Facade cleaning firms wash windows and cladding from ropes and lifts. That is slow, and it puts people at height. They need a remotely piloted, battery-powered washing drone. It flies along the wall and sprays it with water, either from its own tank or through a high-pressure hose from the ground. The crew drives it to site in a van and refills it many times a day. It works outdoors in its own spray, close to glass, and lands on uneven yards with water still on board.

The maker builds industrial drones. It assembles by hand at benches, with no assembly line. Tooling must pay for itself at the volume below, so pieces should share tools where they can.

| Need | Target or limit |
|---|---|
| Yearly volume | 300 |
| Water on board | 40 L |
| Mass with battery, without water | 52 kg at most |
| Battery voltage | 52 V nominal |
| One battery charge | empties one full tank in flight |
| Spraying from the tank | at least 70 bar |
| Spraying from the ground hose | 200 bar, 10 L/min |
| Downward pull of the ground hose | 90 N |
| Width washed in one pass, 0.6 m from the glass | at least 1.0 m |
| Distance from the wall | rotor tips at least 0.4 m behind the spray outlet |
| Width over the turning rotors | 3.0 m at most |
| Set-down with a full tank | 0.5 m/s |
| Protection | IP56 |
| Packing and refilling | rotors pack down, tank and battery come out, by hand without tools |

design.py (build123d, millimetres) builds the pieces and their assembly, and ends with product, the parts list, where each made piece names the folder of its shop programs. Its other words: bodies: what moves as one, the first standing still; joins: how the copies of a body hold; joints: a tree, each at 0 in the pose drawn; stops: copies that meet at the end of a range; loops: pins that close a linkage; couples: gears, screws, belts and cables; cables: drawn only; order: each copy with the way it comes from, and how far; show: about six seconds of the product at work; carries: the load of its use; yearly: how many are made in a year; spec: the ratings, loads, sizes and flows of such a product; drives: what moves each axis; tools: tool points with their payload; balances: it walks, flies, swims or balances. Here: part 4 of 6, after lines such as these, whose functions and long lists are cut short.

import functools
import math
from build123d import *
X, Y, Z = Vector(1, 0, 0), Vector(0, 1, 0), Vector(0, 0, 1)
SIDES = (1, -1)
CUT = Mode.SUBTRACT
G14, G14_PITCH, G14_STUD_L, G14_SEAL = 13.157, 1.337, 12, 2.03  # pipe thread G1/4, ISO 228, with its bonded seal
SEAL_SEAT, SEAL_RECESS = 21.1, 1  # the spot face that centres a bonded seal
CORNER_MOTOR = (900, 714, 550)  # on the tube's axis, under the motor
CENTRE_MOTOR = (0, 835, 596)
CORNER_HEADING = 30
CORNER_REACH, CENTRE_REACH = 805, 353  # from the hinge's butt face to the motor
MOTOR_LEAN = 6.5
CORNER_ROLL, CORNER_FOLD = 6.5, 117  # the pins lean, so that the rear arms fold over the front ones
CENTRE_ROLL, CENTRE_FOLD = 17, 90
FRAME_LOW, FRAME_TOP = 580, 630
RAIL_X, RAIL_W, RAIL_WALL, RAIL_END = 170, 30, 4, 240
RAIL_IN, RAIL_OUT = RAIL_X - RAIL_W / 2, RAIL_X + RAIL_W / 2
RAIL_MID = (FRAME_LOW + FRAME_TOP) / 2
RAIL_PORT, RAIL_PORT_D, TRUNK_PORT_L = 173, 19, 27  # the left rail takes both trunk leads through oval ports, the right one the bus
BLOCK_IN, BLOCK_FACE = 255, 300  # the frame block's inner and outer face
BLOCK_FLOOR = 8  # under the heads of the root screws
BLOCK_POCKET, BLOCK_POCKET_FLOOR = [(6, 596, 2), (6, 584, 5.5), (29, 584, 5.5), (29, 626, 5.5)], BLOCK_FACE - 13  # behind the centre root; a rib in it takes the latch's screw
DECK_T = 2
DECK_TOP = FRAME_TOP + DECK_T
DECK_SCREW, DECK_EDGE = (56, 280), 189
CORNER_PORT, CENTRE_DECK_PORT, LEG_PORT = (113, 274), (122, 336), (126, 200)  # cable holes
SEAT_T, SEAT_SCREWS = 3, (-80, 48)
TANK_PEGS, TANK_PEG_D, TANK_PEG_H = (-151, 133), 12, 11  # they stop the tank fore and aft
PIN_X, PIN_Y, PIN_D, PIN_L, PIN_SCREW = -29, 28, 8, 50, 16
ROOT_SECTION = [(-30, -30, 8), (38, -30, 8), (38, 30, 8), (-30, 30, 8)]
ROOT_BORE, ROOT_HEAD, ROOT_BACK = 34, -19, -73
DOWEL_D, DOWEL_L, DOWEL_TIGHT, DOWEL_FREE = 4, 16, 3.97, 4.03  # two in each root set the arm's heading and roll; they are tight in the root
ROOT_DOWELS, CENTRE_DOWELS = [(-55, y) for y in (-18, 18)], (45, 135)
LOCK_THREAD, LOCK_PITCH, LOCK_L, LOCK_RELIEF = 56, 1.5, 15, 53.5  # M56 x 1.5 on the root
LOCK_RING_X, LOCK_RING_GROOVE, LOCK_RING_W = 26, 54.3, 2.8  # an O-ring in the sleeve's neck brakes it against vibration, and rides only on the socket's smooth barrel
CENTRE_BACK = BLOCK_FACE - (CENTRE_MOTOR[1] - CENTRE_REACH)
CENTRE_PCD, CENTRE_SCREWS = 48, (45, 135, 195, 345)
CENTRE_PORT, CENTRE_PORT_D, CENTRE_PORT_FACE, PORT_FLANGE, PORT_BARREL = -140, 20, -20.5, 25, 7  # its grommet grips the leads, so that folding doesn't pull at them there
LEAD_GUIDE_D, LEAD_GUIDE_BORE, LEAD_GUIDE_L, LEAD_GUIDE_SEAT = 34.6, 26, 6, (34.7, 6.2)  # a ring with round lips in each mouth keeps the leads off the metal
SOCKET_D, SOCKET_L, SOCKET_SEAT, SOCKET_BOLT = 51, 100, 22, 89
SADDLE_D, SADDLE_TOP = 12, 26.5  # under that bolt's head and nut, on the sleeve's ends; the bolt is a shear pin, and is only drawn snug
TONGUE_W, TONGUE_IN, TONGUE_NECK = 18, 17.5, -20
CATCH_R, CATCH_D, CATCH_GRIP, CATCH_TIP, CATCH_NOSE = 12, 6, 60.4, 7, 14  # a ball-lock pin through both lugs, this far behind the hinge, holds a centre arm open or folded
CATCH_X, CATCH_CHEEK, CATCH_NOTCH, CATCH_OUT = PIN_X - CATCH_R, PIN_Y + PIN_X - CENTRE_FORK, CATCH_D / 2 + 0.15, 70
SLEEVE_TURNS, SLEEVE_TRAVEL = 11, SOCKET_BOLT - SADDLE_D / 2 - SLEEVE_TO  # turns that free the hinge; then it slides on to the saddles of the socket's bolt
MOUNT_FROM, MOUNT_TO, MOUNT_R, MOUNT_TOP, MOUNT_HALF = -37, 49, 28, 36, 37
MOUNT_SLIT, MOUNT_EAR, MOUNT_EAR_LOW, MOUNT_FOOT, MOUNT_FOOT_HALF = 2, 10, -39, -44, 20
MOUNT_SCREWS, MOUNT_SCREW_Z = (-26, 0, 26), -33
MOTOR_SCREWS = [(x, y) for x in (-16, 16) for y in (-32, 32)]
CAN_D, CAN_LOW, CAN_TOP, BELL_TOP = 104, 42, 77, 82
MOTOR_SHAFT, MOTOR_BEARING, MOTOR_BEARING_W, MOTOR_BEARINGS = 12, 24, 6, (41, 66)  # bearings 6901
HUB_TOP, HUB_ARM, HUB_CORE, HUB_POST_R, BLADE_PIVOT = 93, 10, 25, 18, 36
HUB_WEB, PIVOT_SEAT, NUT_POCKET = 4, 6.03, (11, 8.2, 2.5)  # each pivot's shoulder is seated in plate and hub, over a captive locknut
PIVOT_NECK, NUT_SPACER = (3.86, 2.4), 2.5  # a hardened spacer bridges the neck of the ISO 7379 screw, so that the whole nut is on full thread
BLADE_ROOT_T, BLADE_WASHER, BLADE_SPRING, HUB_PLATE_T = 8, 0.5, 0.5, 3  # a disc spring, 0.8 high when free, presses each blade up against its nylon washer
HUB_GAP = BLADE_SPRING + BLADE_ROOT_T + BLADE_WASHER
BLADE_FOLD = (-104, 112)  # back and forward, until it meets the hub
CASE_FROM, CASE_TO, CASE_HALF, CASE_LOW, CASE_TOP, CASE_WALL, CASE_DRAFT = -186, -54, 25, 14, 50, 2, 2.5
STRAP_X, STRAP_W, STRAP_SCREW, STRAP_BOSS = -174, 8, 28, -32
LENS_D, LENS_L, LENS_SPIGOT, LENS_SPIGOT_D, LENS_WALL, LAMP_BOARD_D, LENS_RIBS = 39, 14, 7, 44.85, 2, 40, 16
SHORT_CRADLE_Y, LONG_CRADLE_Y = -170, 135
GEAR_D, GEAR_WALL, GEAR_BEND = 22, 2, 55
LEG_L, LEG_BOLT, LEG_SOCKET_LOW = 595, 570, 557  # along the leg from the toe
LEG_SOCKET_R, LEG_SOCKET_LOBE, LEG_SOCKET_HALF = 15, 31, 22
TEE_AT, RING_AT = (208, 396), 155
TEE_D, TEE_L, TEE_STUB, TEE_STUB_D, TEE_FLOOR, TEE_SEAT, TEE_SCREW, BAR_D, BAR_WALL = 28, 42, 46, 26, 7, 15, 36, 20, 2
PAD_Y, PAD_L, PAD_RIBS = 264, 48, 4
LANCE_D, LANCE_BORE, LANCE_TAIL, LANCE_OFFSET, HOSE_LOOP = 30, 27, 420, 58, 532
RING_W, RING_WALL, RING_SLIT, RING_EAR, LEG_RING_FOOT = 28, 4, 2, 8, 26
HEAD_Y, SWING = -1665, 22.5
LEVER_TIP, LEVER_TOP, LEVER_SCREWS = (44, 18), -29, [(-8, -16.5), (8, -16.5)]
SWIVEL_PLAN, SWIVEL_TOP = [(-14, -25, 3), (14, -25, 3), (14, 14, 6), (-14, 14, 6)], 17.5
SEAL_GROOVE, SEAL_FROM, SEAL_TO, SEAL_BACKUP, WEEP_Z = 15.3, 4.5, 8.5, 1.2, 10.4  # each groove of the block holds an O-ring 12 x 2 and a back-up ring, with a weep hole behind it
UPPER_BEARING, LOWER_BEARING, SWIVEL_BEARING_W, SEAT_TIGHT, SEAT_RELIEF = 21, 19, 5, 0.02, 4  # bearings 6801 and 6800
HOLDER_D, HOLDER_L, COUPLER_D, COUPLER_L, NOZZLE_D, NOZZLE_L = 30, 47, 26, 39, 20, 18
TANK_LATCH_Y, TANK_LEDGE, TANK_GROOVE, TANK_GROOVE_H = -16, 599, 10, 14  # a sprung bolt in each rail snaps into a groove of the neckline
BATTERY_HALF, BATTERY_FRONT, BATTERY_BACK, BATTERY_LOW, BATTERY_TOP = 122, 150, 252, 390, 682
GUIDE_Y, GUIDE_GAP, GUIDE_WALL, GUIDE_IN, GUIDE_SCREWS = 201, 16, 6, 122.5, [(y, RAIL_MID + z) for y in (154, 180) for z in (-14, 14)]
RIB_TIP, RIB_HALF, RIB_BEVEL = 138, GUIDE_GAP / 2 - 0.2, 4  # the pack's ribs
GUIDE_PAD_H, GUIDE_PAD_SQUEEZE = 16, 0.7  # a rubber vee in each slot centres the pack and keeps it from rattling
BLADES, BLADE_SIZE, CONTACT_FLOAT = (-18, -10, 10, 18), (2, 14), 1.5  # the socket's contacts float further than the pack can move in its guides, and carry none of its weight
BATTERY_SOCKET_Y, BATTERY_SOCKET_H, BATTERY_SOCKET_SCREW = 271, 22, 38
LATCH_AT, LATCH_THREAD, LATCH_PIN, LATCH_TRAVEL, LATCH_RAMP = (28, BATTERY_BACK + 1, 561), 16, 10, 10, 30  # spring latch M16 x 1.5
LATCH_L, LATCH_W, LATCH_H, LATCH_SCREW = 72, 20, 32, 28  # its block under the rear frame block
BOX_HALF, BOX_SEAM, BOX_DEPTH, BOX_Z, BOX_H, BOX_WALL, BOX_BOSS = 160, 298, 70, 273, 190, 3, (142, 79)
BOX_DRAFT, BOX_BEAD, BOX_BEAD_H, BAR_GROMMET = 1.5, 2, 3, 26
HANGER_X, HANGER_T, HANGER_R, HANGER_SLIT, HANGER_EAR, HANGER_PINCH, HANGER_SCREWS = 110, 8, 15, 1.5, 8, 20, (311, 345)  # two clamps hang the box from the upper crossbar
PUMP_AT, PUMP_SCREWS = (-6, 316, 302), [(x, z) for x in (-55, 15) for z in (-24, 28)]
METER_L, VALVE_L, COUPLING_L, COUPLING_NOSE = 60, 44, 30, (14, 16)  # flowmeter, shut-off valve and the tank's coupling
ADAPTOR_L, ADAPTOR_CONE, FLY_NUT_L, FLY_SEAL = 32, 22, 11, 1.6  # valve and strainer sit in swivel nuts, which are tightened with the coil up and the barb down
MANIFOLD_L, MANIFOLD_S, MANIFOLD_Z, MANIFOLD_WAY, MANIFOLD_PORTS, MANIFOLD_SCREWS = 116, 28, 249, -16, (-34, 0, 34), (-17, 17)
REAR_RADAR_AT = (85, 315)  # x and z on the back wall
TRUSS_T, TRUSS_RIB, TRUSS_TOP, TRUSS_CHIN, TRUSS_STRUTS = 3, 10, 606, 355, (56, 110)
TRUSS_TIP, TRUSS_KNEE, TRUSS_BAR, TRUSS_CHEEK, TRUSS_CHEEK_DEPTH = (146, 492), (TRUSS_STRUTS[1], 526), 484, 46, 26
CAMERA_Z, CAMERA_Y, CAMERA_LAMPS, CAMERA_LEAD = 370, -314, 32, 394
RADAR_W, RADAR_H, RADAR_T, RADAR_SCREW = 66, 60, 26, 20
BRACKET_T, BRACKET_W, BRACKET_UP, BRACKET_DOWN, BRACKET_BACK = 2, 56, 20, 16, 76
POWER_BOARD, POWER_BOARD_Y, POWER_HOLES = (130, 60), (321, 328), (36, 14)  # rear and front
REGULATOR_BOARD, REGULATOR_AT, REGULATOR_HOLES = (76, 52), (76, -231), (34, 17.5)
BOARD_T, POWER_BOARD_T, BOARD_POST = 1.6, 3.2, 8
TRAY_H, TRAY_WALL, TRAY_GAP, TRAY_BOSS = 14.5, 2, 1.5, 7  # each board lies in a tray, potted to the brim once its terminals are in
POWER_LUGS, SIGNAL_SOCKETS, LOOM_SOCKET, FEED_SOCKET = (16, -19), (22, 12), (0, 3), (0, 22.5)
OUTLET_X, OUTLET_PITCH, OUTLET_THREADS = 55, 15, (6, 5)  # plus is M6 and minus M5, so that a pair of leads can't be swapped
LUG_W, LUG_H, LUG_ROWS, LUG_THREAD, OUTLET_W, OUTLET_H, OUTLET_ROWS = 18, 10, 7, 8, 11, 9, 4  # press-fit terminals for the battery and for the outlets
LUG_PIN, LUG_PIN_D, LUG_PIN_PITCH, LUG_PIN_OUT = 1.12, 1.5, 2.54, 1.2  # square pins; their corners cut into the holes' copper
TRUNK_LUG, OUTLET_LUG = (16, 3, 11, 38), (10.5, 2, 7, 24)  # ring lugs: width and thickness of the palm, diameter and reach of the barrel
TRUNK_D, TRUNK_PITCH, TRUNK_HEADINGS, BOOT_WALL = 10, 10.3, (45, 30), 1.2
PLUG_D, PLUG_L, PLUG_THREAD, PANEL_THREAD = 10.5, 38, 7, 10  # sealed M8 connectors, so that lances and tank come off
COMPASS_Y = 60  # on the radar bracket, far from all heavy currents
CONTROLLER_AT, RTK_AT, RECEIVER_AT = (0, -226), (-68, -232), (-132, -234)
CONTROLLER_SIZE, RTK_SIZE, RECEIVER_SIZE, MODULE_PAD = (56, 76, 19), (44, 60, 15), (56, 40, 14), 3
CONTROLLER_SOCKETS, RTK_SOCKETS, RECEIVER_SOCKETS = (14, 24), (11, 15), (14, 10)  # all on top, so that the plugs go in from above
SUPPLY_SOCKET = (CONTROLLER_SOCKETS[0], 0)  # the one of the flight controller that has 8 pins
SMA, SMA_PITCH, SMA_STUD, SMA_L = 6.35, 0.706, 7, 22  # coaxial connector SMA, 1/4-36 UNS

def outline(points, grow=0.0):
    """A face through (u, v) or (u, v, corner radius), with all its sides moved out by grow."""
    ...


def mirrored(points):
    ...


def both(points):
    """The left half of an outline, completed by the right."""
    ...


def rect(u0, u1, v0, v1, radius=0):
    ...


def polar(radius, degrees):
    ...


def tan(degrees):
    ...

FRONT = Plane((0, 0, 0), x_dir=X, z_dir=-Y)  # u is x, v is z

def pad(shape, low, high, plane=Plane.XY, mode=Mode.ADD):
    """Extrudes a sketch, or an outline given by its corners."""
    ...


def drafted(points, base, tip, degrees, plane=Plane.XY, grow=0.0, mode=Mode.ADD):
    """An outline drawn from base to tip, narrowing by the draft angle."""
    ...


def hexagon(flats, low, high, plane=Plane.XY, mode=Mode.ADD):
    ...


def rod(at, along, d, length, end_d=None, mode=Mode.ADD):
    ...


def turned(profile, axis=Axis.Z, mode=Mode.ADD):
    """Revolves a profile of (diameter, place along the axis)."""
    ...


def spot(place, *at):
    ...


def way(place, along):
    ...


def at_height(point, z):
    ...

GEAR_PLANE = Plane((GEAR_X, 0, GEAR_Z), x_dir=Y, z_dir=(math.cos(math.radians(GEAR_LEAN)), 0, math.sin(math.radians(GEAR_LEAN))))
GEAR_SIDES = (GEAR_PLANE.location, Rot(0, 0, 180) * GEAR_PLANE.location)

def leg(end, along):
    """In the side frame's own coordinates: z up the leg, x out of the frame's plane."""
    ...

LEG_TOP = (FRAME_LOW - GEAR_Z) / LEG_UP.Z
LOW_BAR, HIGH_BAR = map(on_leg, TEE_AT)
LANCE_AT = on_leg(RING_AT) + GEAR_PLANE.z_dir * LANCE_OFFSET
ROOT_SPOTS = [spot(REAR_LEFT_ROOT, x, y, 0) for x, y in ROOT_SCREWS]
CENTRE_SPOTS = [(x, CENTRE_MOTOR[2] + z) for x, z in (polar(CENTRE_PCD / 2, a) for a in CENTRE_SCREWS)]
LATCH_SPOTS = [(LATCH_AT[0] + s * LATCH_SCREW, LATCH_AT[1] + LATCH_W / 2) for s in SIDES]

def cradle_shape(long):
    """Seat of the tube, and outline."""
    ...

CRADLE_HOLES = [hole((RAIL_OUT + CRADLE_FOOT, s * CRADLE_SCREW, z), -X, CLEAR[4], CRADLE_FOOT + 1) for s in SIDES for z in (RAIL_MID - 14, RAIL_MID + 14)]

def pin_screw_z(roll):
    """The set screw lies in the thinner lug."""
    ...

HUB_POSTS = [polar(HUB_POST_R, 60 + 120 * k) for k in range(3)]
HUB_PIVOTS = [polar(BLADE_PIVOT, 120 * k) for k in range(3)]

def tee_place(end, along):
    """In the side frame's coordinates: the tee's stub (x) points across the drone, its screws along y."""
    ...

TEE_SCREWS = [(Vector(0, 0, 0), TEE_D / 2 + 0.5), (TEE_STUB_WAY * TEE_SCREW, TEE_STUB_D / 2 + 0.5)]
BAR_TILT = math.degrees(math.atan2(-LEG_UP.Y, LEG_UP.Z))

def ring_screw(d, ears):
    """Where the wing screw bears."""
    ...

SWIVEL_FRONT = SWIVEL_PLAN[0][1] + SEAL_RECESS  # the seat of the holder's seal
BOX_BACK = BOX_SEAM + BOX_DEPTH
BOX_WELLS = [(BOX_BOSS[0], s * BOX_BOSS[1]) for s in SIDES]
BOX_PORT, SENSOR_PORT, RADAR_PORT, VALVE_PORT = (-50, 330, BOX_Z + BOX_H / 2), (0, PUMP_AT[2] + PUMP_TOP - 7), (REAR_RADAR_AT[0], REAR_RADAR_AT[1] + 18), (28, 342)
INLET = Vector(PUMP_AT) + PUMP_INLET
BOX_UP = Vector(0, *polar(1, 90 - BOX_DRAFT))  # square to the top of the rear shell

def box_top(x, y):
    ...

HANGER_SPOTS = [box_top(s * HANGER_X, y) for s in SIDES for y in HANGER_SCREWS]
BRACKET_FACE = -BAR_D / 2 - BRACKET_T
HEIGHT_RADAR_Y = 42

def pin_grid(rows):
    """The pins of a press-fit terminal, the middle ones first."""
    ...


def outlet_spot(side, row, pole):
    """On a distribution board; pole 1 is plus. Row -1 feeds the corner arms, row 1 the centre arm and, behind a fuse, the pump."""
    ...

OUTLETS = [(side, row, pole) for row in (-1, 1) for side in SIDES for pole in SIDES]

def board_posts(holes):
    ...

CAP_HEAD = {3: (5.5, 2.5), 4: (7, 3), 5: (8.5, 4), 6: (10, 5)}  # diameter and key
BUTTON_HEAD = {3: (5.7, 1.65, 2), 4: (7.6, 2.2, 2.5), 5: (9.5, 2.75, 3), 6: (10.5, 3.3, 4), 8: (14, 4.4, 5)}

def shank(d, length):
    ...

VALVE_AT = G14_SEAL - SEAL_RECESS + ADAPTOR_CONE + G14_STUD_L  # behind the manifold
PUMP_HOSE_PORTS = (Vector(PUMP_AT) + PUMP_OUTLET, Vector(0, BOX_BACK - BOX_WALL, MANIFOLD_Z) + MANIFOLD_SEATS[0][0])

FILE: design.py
def battery_rib(less):
    """A section of the pack's left rib, which is less at its nose."""
    tip, half = RIB_TIP - less, RIB_HALF - less
    return [(x, GUIDE_Y + y) for x, y in ((BATTERY_HALF - 1, -half), (tip - RIB_BEVEL, -half), (tip, RIB_BEVEL - half), (tip, half - RIB_BEVEL), (tip - RIB_BEVEL, half), (BATTERY_HALF - 1, half))]


def battery_blade(x):
    return rect(x - BLADE_SIZE[0] / 2, x + BLADE_SIZE[0] / 2, -BLADE_SIZE[1] / 2, BLADE_SIZE[1] / 2)


def make_battery():
    half, front, back = BATTERY_HALF, BATTERY_FRONT, BATTERY_BACK
    with BuildPart() as pack:
        side = [(half - 8, front, 16), (half - 8, front + 26, 2), (half, front + 30, 2), (half, back - 26, 2), (half - 5, back - 23, 2), (half - 5, back, 14)]
        pad(both(side), BATTERY_LOW + 10, BATTERY_TOP)
        pad([(back - 6, BATTERY_LOW + 10), (back, BATTERY_LOW + 10), (back, BATTERY_LOW + 22)], -half, half, Plane.YZ, CUT)  # rides over the latch
        for flip in (list, mirrored):
            pad(flip(rect(half - 42, half - 7, front - 1, front + 27, 13)), BATTERY_LOW, FRAME_LOW)
            pad(flip(rect(half - 40, half - 4, back - 24, back + 1, 11)), BATTERY_LOW, FRAME_LOW)
            pad(flip(rect(half - 1, half + 16, GUIDE_Y - GUIDE_GAP / 2 - GUIDE_WALL, GUIDE_Y + GUIDE_GAP / 2 + GUIDE_WALL, 1)), FRAME_TOP, FRAME_TOP + 10)
            pad(flip([(half - 4, BATTERY_LOW + 10), (half, BATTERY_LOW + 10), (half, BATTERY_LOW + 22)]), 26 - back, -front - 28, FRONT, CUT)  # finds its way between the guides
            ribs = [Plane.XY.offset(z) * outline(flip(battery_rib(less))) for z, less in ((FRAME_LOW + 3, 3), (FRAME_LOW + 11, 0), (FRAME_TOP, 0))]
            loft(ribs, ruled=True)
        pad(rect(-29, 29, back - 1, BATTERY_SOCKET_Y + 10, 3), DECK_TOP + BATTERY_SOCKET_H, BATTERY_TOP - 8)
        for x in BLADES:
            blade = Plane((0, BATTERY_SOCKET_Y, DECK_TOP))
            pad(battery_blade(x), 10, BATTERY_SOCKET_H, blade)
            drafted(battery_blade(x), 10, 8, 18, blade)
        pad(rect(-62, 62, GUIDE_Y - 30, GUIDE_Y + 30, 8), BATTERY_TOP - 22, BATTERY_TOP, mode=CUT)
        pad(both([(62, BATTERY_TOP + 10, 3), (62, BATTERY_TOP - 1), (76, BATTERY_TOP - 1), (70, BATTERY_TOP + 24, 5)]), -GUIDE_Y - 11, 11 - GUIDE_Y, FRONT)  # handle
        rod((LATCH_AT[0], back, LATCH_AT[2]), -Y, LATCH_PIN + 1, LATCH_TRAVEL, mode=CUT)
    return pack.part


def make_plunger_body(d, length, flats, pin):
    with BuildPart() as body:
        turned([*shank(d, length), (0, 0)])
        hexagon(flats, 0, 4)
        rod((0, 0, 4), -Z, pin + 0.06, length + 4, mode=CUT)
    return body.part


def make_latch_pin(length):
    """A sprung bolt that can't turn, with its knob; what is dropped in meets the ramp on its top (y) and pushes it back."""
    tip, r = -length - LATCH_TRAVEL, LATCH_PIN / 2
    with BuildPart() as pin:
        turned([(0, tip), (LATCH_PIN, tip), (LATCH_PIN, 4.3), (13, 4.3), (13, 8, 2), (20, 10, 1), (20, 15, 2), (0, 15)])
        pad([(1 - r, tip), (r + 1, tip), (r + 1, tip + LATCH_PIN * tan(LATCH_RAMP))], -r, r, Plane.YZ, CUT)
    return pin.part


def make_lock_pin():
    """With its T handle and button; it points to -z, and the two balls that lock behind the far lug are not drawn."""
    with BuildPart() as pin:
        turned([(0, -CATCH_GRIP - CATCH_TIP), (CATCH_D - 1.8, -CATCH_GRIP - CATCH_TIP), (CATCH_D, 0.9 - CATCH_GRIP - CATCH_TIP), (CATCH_D, 0), (10, 0), (10, 2), (6, 2), (6, 18.5, 0.6), (0, 18.5)])
        pad(rect(-6, 6, -16, 16, 5), 2, 15)
    return pin.part


TAB_Z = BOARD_POST + POWER_BOARD_T + LUG_H  # above the deck
TAB_Y = POWER_BOARD_Y[0] + POWER_LUGS[1] - BATTERY_SOCKET_Y
SOCKET_OUTLET, SOCKET_LEADS = 36, (12.3, 12.3 + TRUNK_PITCH)
CARRIER_TOP = BATTERY_SOCKET_H - 1
CARRIER = [(rect(-26, 26, -9.5, 9.5, 1), 3, 6), (rect(-23, 23, -9.5, 9.5, 1), 6, CARRIER_TOP)]  # its captive flange and its body


def make_battery_socket():
    """Two copper tabs lie on the rear board's terminals; the pair of trunk leads is moulded into its left end."""
    wide, thick, *_ = TRUNK_LUG
    with BuildPart() as socket:
        pad(rect(-30, 30, -13, 13, 2), 0, CARRIER_TOP)
        pad(rect(-BATTERY_SOCKET_SCREW - 6, BATTERY_SOCKET_SCREW + 6, -8, 8, 4), 0, 7)
        pad(rect(-27, 27, 11.5, 15.5, 1), 8, TAB_Z + thick + 2)
        pad(rect(-7, 7, 7, SOCKET_LEADS[1] + 5.2, 2), 29.5, SOCKET_OUTLET, Plane.YZ)
        for shape, low, high in CARRIER:
            pad(outline(shape, CONTACT_FLOAT), low, high, mode=CUT)
        for s in SIDES:
            x = s * POWER_LUGS[0]
            pad([(x - wide / 2, 15), (x + wide / 2, 15), (x + wide / 2, TAB_Y + wide / 2, 7), (x - wide / 2, TAB_Y + wide / 2, 7)], TAB_Z, TAB_Z + thick)
            rod((x, TAB_Y, TAB_Z), Z, LUG_THREAD + 0.4, thick, mode=CUT)
            rod((s * BATTERY_SOCKET_SCREW, 0, 0), Z, 4, 7, mode=CUT)
    return socket.part


def make_contact_carrier():
    with BuildPart() as carrier:
        for shape, low, high in CARRIER:
            pad(shape, low, high)
        for x in BLADES:
            pad(battery_blade(x), 7, CARRIER_TOP, mode=CUT)
            drafted(battery_blade(x), CARRIER_TOP, CARRIER_TOP - 3, 28, grow=CONTACT_FLOAT, mode=CUT)
    return carrier.part


def module_sockets(pitch, rows):
    """Rows count from the front."""
    return [(s * pitch[0], row * pitch[1]) for row in rows for s in SIDES]


def make_module(size, sockets, jacks=()):
    """An electronic unit in a finned case, with M8 sockets and SMA jacks in its top."""
    x, y, high = size
    with BuildPart() as unit:
        pad(rect(-x / 2, x / 2, -y / 2, y / 2, 4), 0, high)
        chamfer(unit.edges().group_by(Axis.Z)[-1], 1.5)
        for u in (-3, 0, 3):
            pad(rect(u - 0.75, u + 0.75, 5 - y / 2, y / 2 - 5), high - 1, high, mode=CUT)
        for at in sockets:
            rod((*at, high), -Z, 8, PLUG_THREAD, mode=CUT)
        for at in jacks:
            rod((*at, high), Z, SMA, SMA_STUD)
    return unit.part


def make_coax_plug():
    """Along z from the foot of its jack."""
    with BuildPart() as plug:
        hexagon(8, 1.5, SMA_STUD + 2)
        turned([(0, SMA_STUD + 2), (6, SMA_STUD + 2), (6, 13), (4, SMA_L), (0, SMA_L)])
        rod((0, 0, 0), Z, 2.5, SMA_L, mode=CUT)
        rod((0, 0, 0), Z, SMA, SMA_STUD, mode=CUT)
    return plug.part


def make_damping_pad(x, y):
    with BuildPart() as foam:
        pad(rect(-x / 2, x / 2, -y / 2, y / 2, 4), 0, MODULE_PAD)
    return foam.part


def make_terminal(wide, high, rows, thread):
    """A tapped block that is pressed into the board."""
    with BuildPart() as terminal:
        pad(rect(-wide / 2, wide / 2, -wide / 2, wide / 2, 0.5), 0, high)
        with BuildSketch():
            with Locations(*pin_grid(rows)):
                Rectangle(LUG_PIN, LUG_PIN)
        extrude(amount=-POWER_BOARD_T - LUG_PIN_OUT)
        rod((0, 0, high), -Z, thread, high - 0.4, mode=CUT)
    return terminal.part


def make_ring_lug(size, bolt, barrel_z, barrel_from):
    """Its lead leaves along x; the barrel is crimped and sealed with a glue-lined sleeve."""
    wide, thick, barrel, reach = size
    with BuildPart() as lug:
        pad([(-wide / 2, -wide / 2, wide / 2), (wide / 2, -wide / 2), (barrel_from + 2, -barrel / 4), (barrel_from + 2, barrel / 4), (wide / 2, wide / 2), (-wide / 2, wide / 2, wide / 2)], 0, thick)
        rod((barrel_from, 0, barrel_z), X, barrel, reach - barrel_from)
        rod((0, 0, 0), Z, bolt + 0.4, thick, mode=CUT)
    return lug.part


TRUNK_AXIS, OUTLET_AXIS = TRUNK_LUG[2] / 2, OUTLET_LUG[1] - OUTLET_LUG[2] / 2  # above the terminal; an outlet's lug lies barrel down


POTTED = TRAY_H - BOARD_POST - POWER_BOARD_T  # so much of a terminal is in the resin


def make_main_boot():
    """A rubber cap, filled with grease, that stands on the resin and grips the terminal's corners and the screw's head; the lug leaves it along x."""
    wide, thick, *_ = TRUNK_LUG
    bore, palm, head = math.hypot(LUG_W, LUG_W) - 1.7, LUG_H + thick, BUTTON_HEAD[LUG_THREAD]
    inside = [(0, 0), (bore, 0), (bore, palm), (head[0] - 0.8, palm), (head[0] - 0.8, palm + head[1]), (0, palm + head[1])]
    with BuildPart() as boot:
        turned([(d and d + 2 * BOOT_WALL, z and z + BOOT_WALL) for d, z in inside])
        turned(inside, mode=CUT)
        pad(rect(0, bore, 0.5 - wide / 2, wide / 2 - 0.5), LUG_H - 3, palm, mode=CUT)
        split(bisect_by=Plane.XY.offset(POTTED))
    return boot.part


def make_outlet_boot():
    """A rubber hood, filled with grease, that stands on the resin, grips the terminal's sides and covers screw and lug."""
    half, grip, top = OUTLET_W / 2, OUTLET_W / 2 - 0.2, OUTLET_H + OUTLET_LUG[1] + BUTTON_HEAD[OUTLET_THREADS[0]][1]
    with BuildPart() as boot:
        pad(rect(-half - BOOT_WALL, OUTLET_LUG[3] - 4, -grip - BOOT_WALL, grip + BOOT_WALL, 1), POTTED, top + BOOT_WALL)
        pad(rect(-half, OUTLET_LUG[3], -grip, grip), 0, top, mode=CUT)
    return boot.part


def make_compass():
    with BuildPart() as compass:
        drafted(rect(-16, 16, -11, 11, 4), 0, 9, 5)
    return compass.part


def make_radar():
    """Faces +z; two M4 in its back."""
    with BuildPart() as radar:
        drafted(rect(-RADAR_W / 2, RADAR_W / 2, -RADAR_H / 2, RADAR_H / 2, 7), 0, RADAR_T, 4)
        chamfer(radar.edges().group_by(Axis.Z)[-1], 2.5)
        for s in SIDES:
            rod((s * RADAR_SCREW, 0, 0), Z, 4, 10, mode=CUT)
    return radar.part


def make_height_radar():
    with BuildPart() as radar:
        pad(rect(-36, 36, -38, 38, 8), 0, 14)
        chamfer(radar.edges().group_by(Axis.Z)[-1], 3)
        for s in SIDES:
            rod((s * RADAR_SCREW, 0, 0), Z, 4, 8, mode=CUT)
    return radar.part


CAMERA_HALF = TRUSS_CHEEK - 1.8


def make_camera():
    """Looks along z, between two lamps."""
    with BuildPart() as camera:
        pad(rect(-13, 13, -10, 10, 3), -CAMERA_HALF, CAMERA_HALF, Plane.YZ)
        pad(rect(-38, 38, 12, 34, 3), -9.5, 4)
        turned([(0, 9), (13, 9), (12, 13), (8, 13), (8, 12), (0, 12.8)])
        for s in SIDES:
            rod((s * CAMERA_LAMPS, 0, 8), Z, 23, 4)
            rod((s * CAMERA_LAMPS, 0, 10), Z, 19, 2, mode=CUT)
            rod((s * CAMERA_HALF, 0, 0), -s * X, 4, 8, mode=CUT)
    return camera.part


def make_camera_lamp():
    with BuildPart() as lamp:
        turned([(0, 0), (19, 0), (19, 2.5, 1), (0, 3.5)])
    return lamp.part


# ---- Where each copy lies, and the steps that put it there

PLACES, BODIES, JOINS, JOINTS, STOPS, LOOPS, COUPLES, DRIVES = {}, {"frame": []}, [], [], [], [], [], []
HERE = Location()


def put(piece, place, body="frame"):
    PLACES.setdefault(piece, []).append(place)
    BODIES.setdefault(body, []).append(name := f"{piece}-{len(PLACES[piece])}")
    return name


def step(names, along, travel):
    return {"put": [names] if isinstance(names, str) else list(names), "from": [round(v, 6) for v in along], "travel": travel}


def group(name, steps, along, travel):
    return [{"group": name, "steps": steps}, step("@" + name, along, travel)]


def threaded(name):
    return {"put": [name], "in_place": "threaded"}


def facing(at, along):
    return Plane(at, z_dir=along).location


def fasten(piece, place, spots, along, travel, body="frame"):
    """Screws, nuts or washers at these spots of a place, coming from along."""
    return step([put(piece, place * facing(at, along), body) for at in spots], way(place, along), travel)


def join(how, first, others):
    JOINS.extend([name, first, how] for name in ([others] if isinstance(others, str) else others["put"] if isinstance(others, dict) else others))


def bonded_seal(port, body="frame"):
    return step([put("Bonded seal ring", port, body), put("Bonded seal lip", port, body)], way(port, Z), 8)


def upright(at, along):
    """A level port, with y upward."""
    return Plane(at, x_dir=Z.cross(along), z_dir=along).location


def sealed(piece, port, body="frame"):
    """A G1/4 fitting on its bonded seal."""
    return [bonded_seal(port, body), step(put(piece, port * Pos(0, 0, G14_SEAL), body), way(port, Z), 18)]


def hinge(name, on, moves, place, along=Z, **more):
    JOINTS.append({"name": name, "type": "hinge", "on": on, "moves": moves, "at": list(place.position), "axis": list(way(place, along)), **more})


ENDS = (HERE, Rot(0, 0, 180))  # rear and front
# name, x side, y end, heading, roll of the hinge, lean of the motor, sense of the rotor, bearing of its first blade
ARMS = [("front", 0, -1, -90, -CENTRE_ROLL, 0, 1, 30), ("front left", 1, -1, -CORNER_HEADING, -CORNER_ROLL, -MOTOR_LEAN, -1, 90), ("rear left", 1, 1, CORNER_HEADING, 180 - CORNER_ROLL, MOTOR_LEAN, 1, 30),
        ("rear", 0, 1, 90, CENTRE_ROLL, 0, -1, 90), ("rear right", -1, 1, 180 - CORNER_HEADING, CORNER_ROLL, -MOTOR_LEAN, -1, 30), ("front right", -1, -1, 180 + CORNER_HEADING, 180 + CORNER_ROLL, MOTOR_LEAN, 1, 90)]


def arm_places(name):
    """The hinge, at its butt face, and the pod, under its motor."""
    _, side, end, heading, roll, lean, *_ = next(a for a in ARMS if a[0] == name)
    x, y, z = CORNER_MOTOR if side else CENTRE_MOTOR
    axis = Pos(side * x, end * y, z) * Rot(0, 0, heading)
    return axis * Pos(-(CORNER_REACH if side else CENTRE_REACH), 0, 0) * Rot(roll, 0, 0), axis * Rot(lean, 0, 0)


def latch(name, piece, at, along):
    """A spring latch with its ramp upward."""
    place = upright(at, along)
    body, pin = put(f"{piece} body", place), put(f"{piece} pin", place, name)
    hinge(name, "frame", name, place, type="slide", range=[0, LATCH_TRAVEL], holds_by=[body, pin])  # its own spring keeps the bolt out
    return step([body, pin], along, 50)


def lock_pin(name, root):
    """It goes into a centre root from below."""
    place = root * Pos(CATCH_X, PIN_Y, -ROOT_SECTION[2][1]) * Rot(180, 0, 0)
    pin = put("Lock pin", place, name)
    hinge(name, "frame", name, place, type="slide", range=[0, CATCH_OUT], comes_out=True, holds_by=[pin, f"Centre root-{len(PLACES['Lock pin'])}"])  # its balls lock behind the far lug
    return step(pin, way(place, Z), CATCH_OUT)


def lead_guide(holder, place, at, inward, body="frame"):
    ring = put("Lead guide", place * facing(Vector(at, 0, 0) + inward * LEAD_GUIDE_SEAT[1], -inward), body)
    join("glue", holder, ring)
    return step(ring, way(place, -inward), 50)


def root_steps(name, piece, place, dowels, along):
    """A root takes its dowels and lead guides on the bench."""
    root, pins = put(piece, place), step([put("Dowel", facing(at + along * (DOWEL_L / 2), -along)) for at in dowels], -along, 12)
    join("press", root, pins)
    mouths = [(0, -X)] + [(ROOT_BACK, X)] * (piece != "Centre root")
    return group(f"{name} root", [step(root, Z, 10), pins, *(lead_guide(root, place, *mouth) for mouth in mouths)], along, 20)

def frame_steps():
    steps = [step(put("Frame block", ENDS[0]), Z, 60), step([put("Side rail", Pos(s * RAIL_X, 0, RAIL_MID) * Rot(0, 90 - 90 * s, 0)) for s in SIDES], -Y, 60), step(put("Frame block", ENDS[1]), -Y, 60)]
    steps.append(step([put(piece, Pos(side * RAIL_X, end * RAIL_PORT, FRAME_TOP)) for side, piece in zip(SIDES, ("Trunk grommet", "Rail grommet")) for end in SIDES], Z, 10))
    for name, side, end, heading, roll, *_ in ARMS:
        place = arm_places(name)[0]
        if side:
            square = place * Rot(side * CORNER_ROLL, 0, 0)
            steps += [*root_steps(name, "Left root" if side > 0 else "Right root", square, [at_height(spot(square, x, y, 0), FRAME_LOW) for x, y in ROOT_DOWELS], -Z),
                      fasten("Cap screw M6x16", HERE, [(side * p.X, end * p.Y, FRAME_LOW + BLOCK_FLOOR) for p in ROOT_SPOTS], Z, 70)]
        else:
            steps += [*root_steps(name, "Centre root", place, [spot(place, CENTRE_BACK, *polar(CENTRE_PCD / 2, a)) for a in CENTRE_DOWELS], end * Y),
                      fasten("Cap screw M6x25", ENDS[end < 0], [(x, BLOCK_POCKET_FLOOR, z) for x, z in CENTRE_SPOTS], -Y, 60)]
    for block in (1, 2):
        join("glue", f"Frame block-{block}", ["Side rail-1", "Side rail-2"])
    pegs = [(s * RAIL_X, y) for s in SIDES for y in TANK_PEGS]
    steps += [fasten("Tank peg", HERE, [(*at, FRAME_TOP) for at in pegs], Z, 10), fasten("Button screw M4x16", HERE, [(*at, FRAME_TOP + TANK_PEG_H) for at in pegs], Z, 20),
              step(put("Latch block", Pos(*LATCH_AT[:2], FRAME_LOW)), -Z, 10), fasten("Cap screw M5x40", HERE, [(*at, FRAME_LOW - LATCH_H) for at in LATCH_SPOTS], -Z, 45),
              latch("battery latch", "Latch", Vector(LATCH_AT) + Y * LATCH_W, Y)]
    for side in SIDES:
        turn = Rot(0, 0, 90 - 90 * side)
        seat = Plane((RAIL_OUT if side > 0 else -RAIL_OUT - SEAT_T, 0, RAIL_MID), x_dir=Y, z_dir=X).location
        guide, vee = put("Battery guide", Pos(0, 0, RAIL_MID) * Rot(0, 90 - 90 * side, 0)), put("Guide pad", Pos(0, GUIDE_Y, RAIL_MID - GUIDE_PAD_H / 2) * turn)
        join("glue", guide, vee)
        steps += [step(put("Tank seat", seat), side * X, 20), fasten("Button screw M4x8", HERE, [(side * (RAIL_OUT + SEAT_T), y, RAIL_MID) for y in SEAT_SCREWS], side * X, 15),
                  latch(f"{'left' if side > 0 else 'right'} tank latch", "Tank latch", (side * (RAIL_OUT + SEAT_T), TANK_LATCH_Y, RAIL_MID), side * X),
                  step(guide, -side * X, 20), fasten("Button screw M4x8", HERE, [(side * (RAIL_IN - 3), y, z) for y, z in GUIDE_SCREWS], -side * X, 15), step(vee, -side * X, 35)]
        for long, y in ((False, SHORT_CRADLE_Y), (True, LONG_CRADLE_Y)):
            place, (x, z) = Pos(0, y, 0) * turn, cradle_shape(long)[0]
            body, liner = put("Long cradle" if long else "Short cradle", place), put("Cradle liner", place * Pos(x, 0, z))
            join("glue", body, liner)
            steps += [step(body, side * X, 20), fasten("Button screw M4x8", place, [h["at"] for h in CRADLE_HOLES], X, 15), step(liner, side * X, 60)]
            STOPS.append({"joint": f"{'front' if long else 'rear'} {'left' if side > 0 else 'right'} fold", "at": CORNER_FOLD, "between": [liner]})
    return steps


def board_steps(kind, place, holes, thick, board):
    """A board is potted in its tray on the bench, with its four screws; locknuts hold it under the deck."""
    posts, pot, resin = board_posts(holes), put(f"{kind} tray", place), put(f"{kind} potting", place)
    join("glue", resin, pot)
    bench = [step(pot, Z, 10), *board, fasten("Button screw M3x20", place, [(x, y, BOARD_POST + thick) for x, y in posts], Z, 25), {"put": [resin], "in_place": "poured"}]
    return [*group(f"potted {pot.lower()}", bench, Z, 20), fasten("Locknut M3", place, [(x, y, -DECK_T) for x, y in posts], -Z, 15)]


def power_board(end):
    """On its deck; the front one is turned round."""
    return ENDS[end < 0] * Pos(0, POWER_BOARD_Y[end < 0], DECK_TOP)


def on_board(end, x, y):
    return power_board(end) * Pos(x, y, BOARD_POST + POWER_BOARD_T)


def outlet(end, side, row, pole):
    """A terminal, with x the way that its lead leaves; side is the board's own."""
    return on_board(end, *outlet_spot(side, row, pole)) * Rot(0, 0, 90 - 90 * side)


def main_terminal(end, pole):
    """With x toward the battery socket, or along its trunk lead."""
    return on_board(end, pole * POWER_LUGS[0], POWER_LUGS[1]) * Rot(0, 0, -90 if end > 0 else 180 + TRUNK_HEADINGS[pole < 0])


def booted(piece, places, terminals):
    boots = step([put(piece, place) for place in places], Z, 20)
    for boot, terminal in zip(boots["put"], terminals):
        join("clamp", terminal, boot)
    return boots


TERMINALS = {}


def main_steps(end):
    """Screws the socket's tabs, or the lugs of the trunk, to a board."""
    places = [main_terminal(end, pole) for pole in SIDES]
    lugs = [step([put("Trunk lug", place * Pos(0, 0, LUG_H)) for place in places], Z, 20)] if end < 0 else []
    return [*lugs, step([put("Button screw M8x10", place * Pos(0, 0, LUG_H + TRUNK_LUG[1])) for place in places], Z, 15), booted("Main boot", places, [TERMINALS[end, pole] for pole in SIDES])]


def outlet_steps(end, side, row, used=True):
    """Screws a pair of leads to its outlet, once their lugs have come through the ports."""
    places = [outlet(end, side, row, pole) for pole in SIDES]
    steps = [step([put(piece, place * Pos(0, 0, high)) for piece, place in zip(pieces, places)], Z, 15)
             for pieces, high in ((("Plus lug", "Minus lug"), OUTLET_H), (("Button screw M6x8", "Button screw M5x8"), OUTLET_H + OUTLET_LUG[1])) if used]
    return [*steps, booted("Outlet boot", places, [TERMINALS[end, side, row, pole] for pole in SIDES])]


# unit, its pad, its place and height, its M8 sockets and its SMA jacks
MODULES = [("Flight controller", "Controller pad", CONTROLLER_AT, CONTROLLER_SIZE[2], module_sockets(CONTROLLER_SOCKETS, (-1, 0, 1)), []),
           ("RTK receiver", "Receiver pad", RTK_AT, RTK_SIZE[2], module_sockets(RTK_SOCKETS, [1]), module_sockets(RTK_SOCKETS, [-1])),
           ("Radio receiver", "Radio pad", RECEIVER_AT, RECEIVER_SIZE[2], module_sockets(RECEIVER_SOCKETS, [1]), module_sockets(RECEIVER_SOCKETS, [-1]))]


def plug_steps():
    """The last leads go on before the canopy."""
    steps = []
    for _, _, at, high, sockets, jacks in MODULES:
        top = Pos(*at, DECK_TOP + MODULE_PAD + high)
        plugs = {"Unit plug": [s for s in sockets if s != SUPPLY_SOCKET], "Supply plug": [s for s in sockets if s == SUPPLY_SOCKET], "Coax plug": jacks}
        steps += [fasten(piece, top, spots, Z, 15) for piece, spots in plugs.items() if spots]
    return steps


def deck_steps(end):
    place = ENDS[end < 0]
    deck, plate = put("Rear deck" if end > 0 else "Front deck", place * Pos(0, 0, FRAME_TOP)), put("Distribution board", power_board(end) * Pos(0, 0, BOARD_POST))
    terminals = {(end, pole): put("Power lug", on_board(end, pole * POWER_LUGS[0], POWER_LUGS[1])) for pole in SIDES}
    terminals |= {(end, *at): put("Plus terminal" if at[2] > 0 else "Minus terminal", outlet(end, *at)) for at in OUTLETS}
    TERMINALS.update(terminals)
    join("press", plate, list(terminals.values()))
    steps = [step(deck, Z, 10), *board_steps("Power", power_board(end), POWER_HOLES, POWER_BOARD_T, group(f"distribution board {end}", [step(plate, Z, 20), step(terminals.values(), Z, 20)], Z, 20))]
    if end > 0:
        socket = [put(piece, Pos(0, BATTERY_SOCKET_Y, DECK_TOP)) for piece in ("Battery socket", "Contact carrier")]
        steps += [step(socket, Z, 30), fasten("Button screw M4x8", HERE, [(s * BATTERY_SOCKET_SCREW, BATTERY_SOCKET_Y, FRAME_TOP) for s in SIDES], -Z, 15)]
    else:
        steps += board_steps("Regulator", Pos(*REGULATOR_AT, DECK_TOP), REGULATOR_HOLES, BOARD_T, [step(put("Regulator board", Pos(*REGULATOR_AT, DECK_TOP + BOARD_POST)), Z, 20)])
        steps.append(fasten("Small grommet", place, [(s * LEG_PORT[0], LEG_PORT[1], DECK_TOP) for s in SIDES], Z, 10))
        for unit, foam, at, *_ in MODULES:
            under, module = put(foam, Pos(*at, DECK_TOP)), put(unit, Pos(*at, DECK_TOP + MODULE_PAD))
            join("glue", under, [deck, module])
            steps += [step(under, Z, 10), step(module, Z, 20)]
        steps.append(step(put("Nose", HERE), -Z, 70))
    steps.append(fasten("Deck grommet", place, [(s * x, y, DECK_TOP) for x, y in (CORNER_PORT, CENTRE_DECK_PORT) for s in SIDES], Z, 10))
    return [*group("rear deck" if end > 0 else "front deck", steps, Z, 70), fasten("Button screw M4x10", place, [(s * DECK_SCREW[0], DECK_SCREW[1], DECK_TOP) for s in SIDES], Z, 15), *main_steps(end)]


def lance_ring_place(side, end):
    return Plane((side * LANCE_AT.X, end * LANCE_AT.Y, LANCE_AT.Z), x_dir=(-side * GEAR_PLANE.z_dir.X, 0, -GEAR_PLANE.z_dir.Z), z_dir=side * Y).location


def side_frame_steps(side):
    place = GEAR_SIDES[side < 0]
    tube = put("Gear frame", place)
    steps = [step(tube, Z, 10)]
    for end in SIDES:
        foot, ring, up = put("Foot pad", place * facing((end * PAD_Y, 0, 0), X)), put("Leg ring", place * leg(end, RING_AT)), way(place * leg(end, 0), Z)
        join("glue", tube, foot)
        join("clamp", tube, ring)
        steps += [{"put": [foot], "along": tube}, step(ring, up, LEG_L - RING_AT + RING_W)]
        screw = place * leg(end, RING_AT) * ring_screw(GEAR_D, 180)
        steps.append(step(put("Wing screw", screw), way(screw, Z), 20))
        holder = lance_ring_place(side, side * end)
        steps += [step(put("Lance ring", holder), way(holder, -X), 20), fasten("Cap screw M6x20", holder, [(LANCE_D / 2 + 8, 0, 0)], -X, 70)]
        for along in TEE_AT:
            tee = place * tee_place(end, along)
            steps += [step(put("Tee", tee), up, LEG_L - along + TEE_L), fasten("Tapping screw 3.5x9.5", tee, [(0, TEE_SCREWS[0][1], 0)], Y, 15)]
        socket = put("Leg socket A" if end > 0 else "Leg socket B", place * leg(end, LEG_TOP))
        steps += [step(socket, up, 60), fasten("Cap screw M5x40", place * leg(end, LEG_BOLT), [(0, end * -LEG_SOCKET_R, 0)], end * -Y, 45), fasten("Locknut M5", place * leg(end, LEG_BOLT), [(0, end * LEG_SOCKET_R, 0)], end * Y, 15)]
    return steps


BOX_REAR = Plane((0, BOX_SEAM, BOX_Z), x_dir=X, z_dir=Y).location
MANIFOLD = Pos(0, BOX_BACK - BOX_WALL, MANIFOLD_Z)
PANEL_SOCKET = facing((SENSOR_PORT[0], BOX_SEAM - BOX_DEPTH, SENSOR_PORT[1]), -Y)


def hanger_place(side):
    return Plane((side * HANGER_X - HANGER_T / 2, HIGH_BAR.Y, HIGH_BAR.Z), x_dir=Y, z_dir=X).location


def pump_set_steps():
    """Pump, flowmeter and manifold are joined on the bench; the hose comes made up, and its studs turn in their ferrules."""
    pump, rotor, hose = put("Pump", Pos(PUMP_AT)), put("Pump rotor", Pos(PUMP_AT), "pump rotor"), put("Pump hose", HERE)
    hinge("pump", "frame", "pump rotor", Pos(PUMP_AT), X)
    DRIVES.append({"joint": "pump", "by": [pump, rotor], "rated": 4, "peak": 7, "speed": 18000, "brake": False})
    ports = [facing(at, X) for at in PUMP_HOSE_PORTS]
    ends = step([put("Hose end", port * Pos(0, 0, G14_SEAL)) for port in ports], -X, 25)
    join("crimp", hose, ends)
    return [step([pump, rotor], Z, 10), *sealed("Flowmeter", upright(INLET, -Y)), bonded_seal(ports[0]), *group("pump hose", [step(hose, Z, 10), ends], X, 20),
            bonded_seal(ports[1]) | {"from": [-1, 0, 0], "travel": 20}, step(put("Manifold", MANIFOLD), -X, 20)]


def pump_steps():
    shell = put("Pump box rear", BOX_REAR)
    inserts = fasten("Insert M5", BOX_REAR, [(-x, y, 0) for x, y in BOX_WELLS], -Z, 15)
    join("press", shell, inserts)  # knurled and set hot, as are all brass inserts
    port, wall = upright(MANIFOLD.position, Y), BOX_HALF - (LOW_BAR.Y - BOX_SEAM) * tan(BOX_DRAFT)
    return [step(shell, Z, 10), inserts, step([put("Box hanger", hanger_place(s)) for s in SIDES], Z, 10), fasten("Button screw M4x10", HERE, [at - BOX_UP * BOX_WALL for at in HANGER_SPOTS], -BOX_UP, 15),
            *(fasten("Bar grommet", HERE, [(s * wall, LOW_BAR.Y, LOW_BAR.Z)], s * X, 10) for s in SIDES), fasten("Box grommet", HERE, [box_top(*BOX_PORT[:2])], Z, 10),
            fasten("Sensor grommet", HERE, [(VALVE_PORT[0], BOX_BACK, VALVE_PORT[1])], Y, 10), step(put("Radar", Plane((REAR_RADAR_AT[0], BOX_BACK, REAR_RADAR_AT[1]), x_dir=X, z_dir=Y).location), Y, 20),
            fasten("Button screw M4x10", HERE, [(REAR_RADAR_AT[0] + s * RADAR_SCREW, BOX_BACK - BOX_WALL, REAR_RADAR_AT[1]) for s in SIDES], -Y, 15),
            *group("pump set", pump_set_steps(), -Y, 100), fasten("Large washer", HERE, [(PUMP_AT[0] + x, BOX_BACK, PUMP_AT[2] + z) for x, z in PUMP_SCREWS], Y, 10),
            fasten("Cap screw M6x12", HERE, [(PUMP_AT[0] + x, BOX_BACK + 1.6, PUMP_AT[2] + z) for x, z in PUMP_SCREWS], Y, 20),
            fasten("Button screw M4x10", HERE, [(x, BOX_BACK, MANIFOLD_Z + 9) for x in MANIFOLD_SCREWS], Y, 15),
            *sealed("Valve adaptor", port * Pos(0, 0, -SEAL_RECESS)), step(put("Shut-off valve", port * Pos(0, 0, VALVE_AT)), Y, 18), *sealed("Ground coupling", port * Pos(0, 0, VALVE_AT + VALVE_L))]


def gear_steps():
    steps = group("left gear", side_frame_steps(1), Z, 10)
    for end, bar, piece in ((1, HIGH_BAR, "Upper crossbar"), (-1, HIGH_BAR, "Upper crossbar"), (1, LOW_BAR, "Pump crossbar"), (-1, LOW_BAR, "Radar crossbar")):
        steps.append(step(put(piece, Pos(0, end * bar.Y, bar.Z) * Rot(end * BAR_TILT, 0, 0)), -X, 40))
    steps += group("pump box", pump_steps(), -X, 400) + group("right gear", side_frame_steps(-1), -X, 40)
    for tee in PLACES["Tee"]:
        steps.append(fasten("Tapping screw 3.5x9.5", tee, [TEE_SCREWS[1][0] + Y * TEE_SCREWS[1][1]], Y, 15))
    for k, side in enumerate(SIDES, 1):
        join("clamp", "Upper crossbar-1", f"Box hanger-{k}")
        steps.append(fasten("Cap screw M4x16", hanger_place(side), [(HANGER_EAR, HANGER_PINCH, HANGER_T / 2)], X, 20))
    floor = BOX_Z - BOX_H / 2 + (LOW_BAR.Y - BOX_SEAM) * tan(BOX_DRAFT)
    steps += [step(put("Anchor spacer", Pos(0, LOW_BAR.Y, LOW_BAR.Z - BAR_D / 2)), -Y, 60), step(put("Locknut M6", Pos(0, LOW_BAR.Y, LOW_BAR.Z + BAR_D / 2)), -Y, 60), fasten("Anchor eye", HERE, [(0, LOW_BAR.Y, floor - 0.2)], -Z, 60)]
    front = ENDS[1] * Pos(0, -2 * BOX_SEAM, 0) * BOX_REAR
    cover = put("Pump box front", front)
    inserts = fasten("Insert M5", front, [(-x, y, 0) for x, y in BOX_WELLS], -Z, 15)
    join("press", cover, inserts)
    socket = [fasten("Panel socket", PANEL_SOCKET, [(0, 0, 0)], Z, 20), fasten("Panel nut", PANEL_SOCKET, [(0, 0, -BOX_WALL)], -Z, 15)]
    steps += group("pump cover", [step(cover, Z, 10), inserts, *socket], -Y, 90) + [fasten("Cap screw M5x10", place, [(x, y, 3) for x, y in BOX_WELLS], Z, 80) for place in (BOX_REAR, front)]
    seat = upright(INLET - Y * (G14_SEAL + METER_L + FLY_SEAL), -Y)
    steps += group("strainer", [step(put("Strainer", seat), Z, 10), step(put("Strainer washer", seat), Y, 15)], -Y, 18)
    bar = Pos(0, -LOW_BAR.Y, LOW_BAR.Z)
    bracket = [step(put("Radar bracket", bar), Z, 10), step(put("Height radar", bar * Plane((0, HEIGHT_RADAR_Y, -BRACKET_DOWN), x_dir=X, z_dir=-Z).location), -Z, 20),
               fasten("Button screw M4x8", bar, [(s * RADAR_SCREW, HEIGHT_RADAR_Y, BRACKET_T - BRACKET_DOWN) for s in SIDES], Z, 50), step(put("Compass", bar * Pos(0, COMPASS_Y, BRACKET_T - BRACKET_DOWN)), Z, 20)]
    join("glue", "Radar bracket-1", "Compass-1")
    head = -math.sqrt((BAR_D / 2 - BAR_WALL) ** 2 - (CAP_HEAD[4][0] / 2) ** 2)  # the heads bear inside the front wall, and don't crush the tube
    return steps + group("radar bracket", bracket, -Z, 50) + [step(put("Radar", bar * Plane((0, BRACKET_FACE, 0), x_dir=X, z_dir=-Y).location), -Y, 20), fasten("Cap screw M4x12", bar, [(s * RADAR_SCREW, head, 0) for s in SIDES], Y, 35)]


CAMERA = Plane((0, CAMERA_Y, CAMERA_Z), x_dir=X, z_dir=-Y).location


def camera_steps():
    truss = Plane((0, -BLOCK_FACE, 0), x_dir=X, z_dir=-Y).location
    camera = [put("Camera", CAMERA)] + [put("Camera lamp", CAMERA * Pos(s * CAMERA_LAMPS, 0, 10)) for s in SIDES]
    steps = [step(put("Camera truss", truss), Z, 10), step(camera, -Y, 40)] + [fasten("Button screw M4x10", HERE, [(s * (TRUSS_CHEEK + 1.6), CAMERA_Y, CAMERA_Z)], s * X, 15) for s in SIDES]
    return group("camera", steps, -Z, 60) + [fasten("Button screw M4x10", truss, [(s * x, TRUSS_TOP - 6, TRUSS_T) for s in SIDES for x in TRUSS_STRUTS], Z, 15)]


def stowed(name):
    """Lock open, blades gathered and pointing clear of the other arms."""
    _, side, end, heading, roll, _, sense, bearing = next(a for a in ARMS if a[0] == name)
    toward = heading + (0 if not side else 90 if roll > 90 else -90)
    return {f"{name} lock.turn": 360 * SLEEVE_TURNS, f"{name} rotor": sense * (toward - bearing) % 360, f"{name} blade 2": -100 * sense, f"{name} blade 3": 100 * sense}


def fold_after(name, side, end):
    """The rear corner arms fold first, then the front ones, then the front centre arm; the rear centre arm waits for no other to fold."""
    left = "left" if side >= 0 else "right"
    before = {} if end > 0 else {f"rear {left} fold": CORNER_FOLD} if side else {"rear left fold": CORNER_FOLD, "front left fold": CORNER_FOLD}
    pin = {} if side else {f"{name} lock pin": CATCH_OUT}
    return {key: value for other in ([name] if name == "rear" else ["front", "rear", f"rear {left}", f"front {left}"]) for key, value in stowed(other).items()} | before | pin


def arm_steps(name, side, end, heading, roll, lean, sense, bearing):
    (root, pod), arm = arm_places(name), f"{name} arm"
    tube_place, out = root * Rot(180 * (roll > 90), 0, 0), way(pod, X)
    socket, sleeve = put("Arm socket" if side else "Centre socket", root, arm), put("Lock sleeve", root, f"{name} sleeve")
    tube, guard = put("Short arm tube" if not side else "Rear arm tube" if end > 0 else "Long arm tube", tube_place, arm), put("Bolt guard", tube_place * Pos(SOCKET_BOLT, 0, 0), arm)
    steps = [step(socket, Z, 10), lead_guide(socket, root, 0, X, arm)]
    for s in SIDES:
        steps.append(fasten("Hinge bush", root, [(PIN_X, PIN_Y, s * TONGUE_W / 2)], s * Z, 10, arm))
        join("press", socket, steps[-1])
    ring = put("Lock ring", root * facing((LOCK_RING_X, 0, 0), X), f"{name} sleeve")
    steps += [*group(f"{name} sleeve", [step(sleeve, Z, 10), step(ring, out, 15)], out, 130), step(tube, out, 90), step(guard, way(tube_place, Z), 55),
              *(step(put("Saddle", tube_place * Pos(SOCKET_BOLT, 0, 0) * Rot(90 - 90 * s, 0, 0), arm), way(tube_place, s * Z), 10) for s in SIDES),
              fasten("Button screw M5x60", tube_place, [(SOCKET_BOLT, 0, SADDLE_TOP)], Z, 65, arm), fasten("Locknut M5", tube_place, [(SOCKET_BOLT, 0, -SADDLE_TOP)], -Z, 15, arm)]
    join("glue", socket, [tube, guard])
    mount, lens, lamp = put("Motor mount", pod, arm), put("Lamp lens", pod * facing((MOUNT_TO, 0, 0), X), arm), put("Lamp board", pod * facing((MOUNT_TO - LENS_WALL - BOARD_T, 0, 0), X), arm)
    join("clamp", tube, mount)
    join("glue", lens, [mount, lamp])
    steps += [step(mount, out, 90), fasten("Dog screw", pod, [(0, MOUNT_R, 0)], Y, 12, arm), fasten("Cap screw M4x20", pod, [(x, MOUNT_EAR, MOUNT_SCREW_Z) for x in MOUNT_SCREWS], Y, 25, arm),
              *group(f"{name} lamp", [step(lens, Z, 10), step(lamp, -out, 15)], out, 20)]
    spin = pod * Rot(0, 0, bearing - heading)
    stator, bell = put("Motor stator", pod, arm), put("Motor bell", spin, f"{name} rotor")
    steps += [step([put("Motor base", pod, arm), put("Motor plug", pod, arm), stator, *(put("Motor bearing", pod * Pos(0, 0, z), arm) for z in MOTOR_BEARINGS), bell], way(pod, Z), 20),
              fasten("Cap screw M4x12", pod, [(x, y, MOUNT_TOP - 5) for x, y in MOTOR_SCREWS], -Z, 20, arm)]
    case, unit = put("Controller case", pod, arm), put("Controller", pod, arm)
    join("glue", case, unit)  # potted in heat-conducting resin, which is not drawn
    steps += [{"group": f"{name} controller", "steps": [step(case, Z, 10), step(unit, way(pod, -Z), 40)]}, {"put": [f"@{name} controller"], "path": [[round(40 * v, 4) for v in along] for along in (-out, way(pod, Z))]}]
    strap = put("Case strap", pod * Plane((STRAP_X - STRAP_W / 2, 0, 0), x_dir=Y, z_dir=X).location, arm)
    join("clamp", tube, [strap, case])
    steps += [step(strap, way(pod, -Z), 50), fasten("Cap screw M3x12", pod, [(STRAP_X, s * STRAP_SCREW, CASE_LOW - 7) for s in SIDES], -Z, 20, arm)]
    if side and end < 0:
        steps.append(fasten("Whip antenna", pod, [(STRAP_X, 0, STRAP_BOSS)], -Z, 15, arm))
    pin = put("Hinge pin", root * Pos(PIN_X, PIN_Y, -PIN_L / 2))
    holder = f"{'Centre' if not side else 'Left' if side > 0 else 'Right'} root-{[a[0] for a in ARMS if a[1] == side].index(name) + 1}"
    fold = CORNER_FOLD if side else CENTRE_FOLD
    hinge(f"{name} fold", "frame", arm, root * Pos(PIN_X, PIN_Y), range=[0, fold], after=fold_after(name, side, end), holds_by=[sleeve, holder])  # folded, a corner arm snaps into its cradle and a centre arm takes its lock pin again
    for stop in STOPS:
        stop["between"] += [tube] * (stop["joint"] == f"{name} fold")
    STOPS.extend([{"joint": f"{name} fold", "at": 0, "between": [socket, holder]}] + [{"joint": f"{name} fold", "at": fold, "between": [socket, holder]}] * (not side))
    hinge(f"{name} lock", arm, f"{name} sleeve", root, X, type="turn-slide", range={"turn": [0, 360 * SLEEVE_TRAVEL / LOCK_PITCH], "slide": [0, SLEEVE_TRAVEL]}, holds_by=[ring, socket])
    COUPLES.append({"follows": f"{name} lock.slide", "drive": f"{name} lock.turn", "ratio": LOCK_PITCH / 360, "between": [sleeve, holder]})  # off the root's thread, it slides freely
    hinge(f"{name} rotor", arm, f"{name} rotor", pod, sense * Z)
    DRIVES.append({"joint": f"{name} rotor", "by": [stator, bell], "rated": 8, "peak": 13, "speed": 25200, "brake": False})
    steps = [*group(arm, steps, out, 60), step(pin, way(tube_place, -Z), 65), fasten("Set screw M4x6", root, [(PIN_X, PIN_Y + PIN_D / 2 + 6, pin_screw_z(-side))], Y, 12)]
    if not side:
        grommet = put("Port grommet", root * Plane((CENTRE_PORT, CENTRE_PORT_FACE, 0), x_dir=X, z_dir=-Y).location)
        join("press", holder, grommet)
        steps += [lock_pin(f"{name} lock pin", root), step(grommet, way(root, -Y), 12)]
    return steps + outlet_steps(end, side * end or 1, -1 if side else 1)


def rotor_steps(name, side, end, heading, roll, lean, sense, bearing):
    """A rotor is built and balanced on the bench."""
    spin, rotor = arm_places(name)[1] * Rot(0, 0, bearing - heading), f"{name} rotor"
    up, top, seat = way(spin, Z), HUB_TOP + HUB_GAP + HUB_PLATE_T, HUB_TOP - HUB_WEB
    steps = [step(put("Rotor hub", spin * Pos(0, 0, BELL_TOP), rotor), up, 20), fasten("Hub post", spin, [(x, y, HUB_TOP) for x, y in HUB_POSTS], Z, 15, rotor),
             fasten("Blade spring", spin, [(x, y, HUB_TOP) for x, y in HUB_PIVOTS], Z, 10, rotor)]
    blades, spacers, nuts = [], [], []
    for k, spring in enumerate(steps[-1]["put"]):
        pivot, body = spin * Rot(0, 0, 120 * k) * Pos(BLADE_PIVOT, 0), f"{name} blade {k + 1}"
        place = pivot * Pos(0, 0, HUB_TOP + BLADE_SPRING + BLADE_ROOT_T / 2)
        blades.append(put("Anticlockwise blade" if sense > 0 else "Clockwise blade", place, body))
        spacers.append(put("Blade spacer", pivot * Pos(0, 0, seat - NUT_SPACER), rotor))
        nuts.append(put("Blade nut", pivot * Pos(0, 0, seat - NUT_SPACER) * Rot(180, 0, 0), rotor))
        hinge(body, rotor, body, place, sense * Z, range=list(BLADE_FOLD), holds_by=[spring, blades[-1]])
    steps += [step(blades, up, 20), fasten("Blade washer", spin, [(x, y, HUB_TOP + HUB_GAP - BLADE_WASHER) for x, y in HUB_PIVOTS], Z, 10, rotor), step(put("Hub plate", spin * Pos(0, 0, HUB_TOP + HUB_GAP), rotor), up, 15),
              step(spacers, -up, 12), step(nuts, -up, 12), fasten("Blade screw", spin, [(x, y, seat) for x, y in HUB_PIVOTS], Z, 30, rotor)]
    return [*group(rotor, steps, up, 20), fasten("Button screw M5x30", spin, [(x, y, top) for x, y in HUB_POSTS], Z, 35, rotor)]


NOZZLE_AT = 2 * G14_SEAL + HOLDER_L + COUPLER_L  # from the front of the swivel block


def head_place(side):
    return Pos(side * LANCE_AT.X, HEAD_Y, LANCE_AT.Z)

def swivel_steps(place, body):
    """Seals and bearings go into the block; then the spindle goes in from above, its cone first."""
    block = put("Swivel block", place, body)
    steps = [step(block, Z, 10)]
    for s, z, piece in ((1, SWIVEL_TOP - SWIVEL_BEARING_W, "Swivel bearing"), (-1, LEVER_TOP, "Lower bearing")):
        outer, inner = put(f"{piece} outer ring", place * Pos(0, 0, z), body), put(f"{piece} inner ring", place * Pos(0, 0, z))
        join("press", block, outer)
        steps += [fasten("Swivel seal", place, [(0, 0, s * (SEAL_FROM + SEAL_TO - SEAL_BACKUP) / 2)], s * Z, 30, body), fasten("Swivel back-up ring", place, [(0, 0, s * (SEAL_TO - SEAL_BACKUP))], s * Z, 30, body),
                  step([outer, inner], s * Z, 10)]
    ahead = place * facing((0, SWIVEL_FRONT, 0), -Y)
    steps += [step(put("Spindle", place), Z, 55), step(put("Circlip", place * Pos(0, 0, LEVER_TOP - 1)), -Z, 10), *sealed("Nozzle holder", ahead, body), *sealed("Quick coupler", ahead * Pos(0, 0, G14_SEAL + HOLDER_L), body)]
    steps[-1]["put"].append(put("Nozzle", ahead * Pos(0, 0, NOZZLE_AT), body))
    return steps
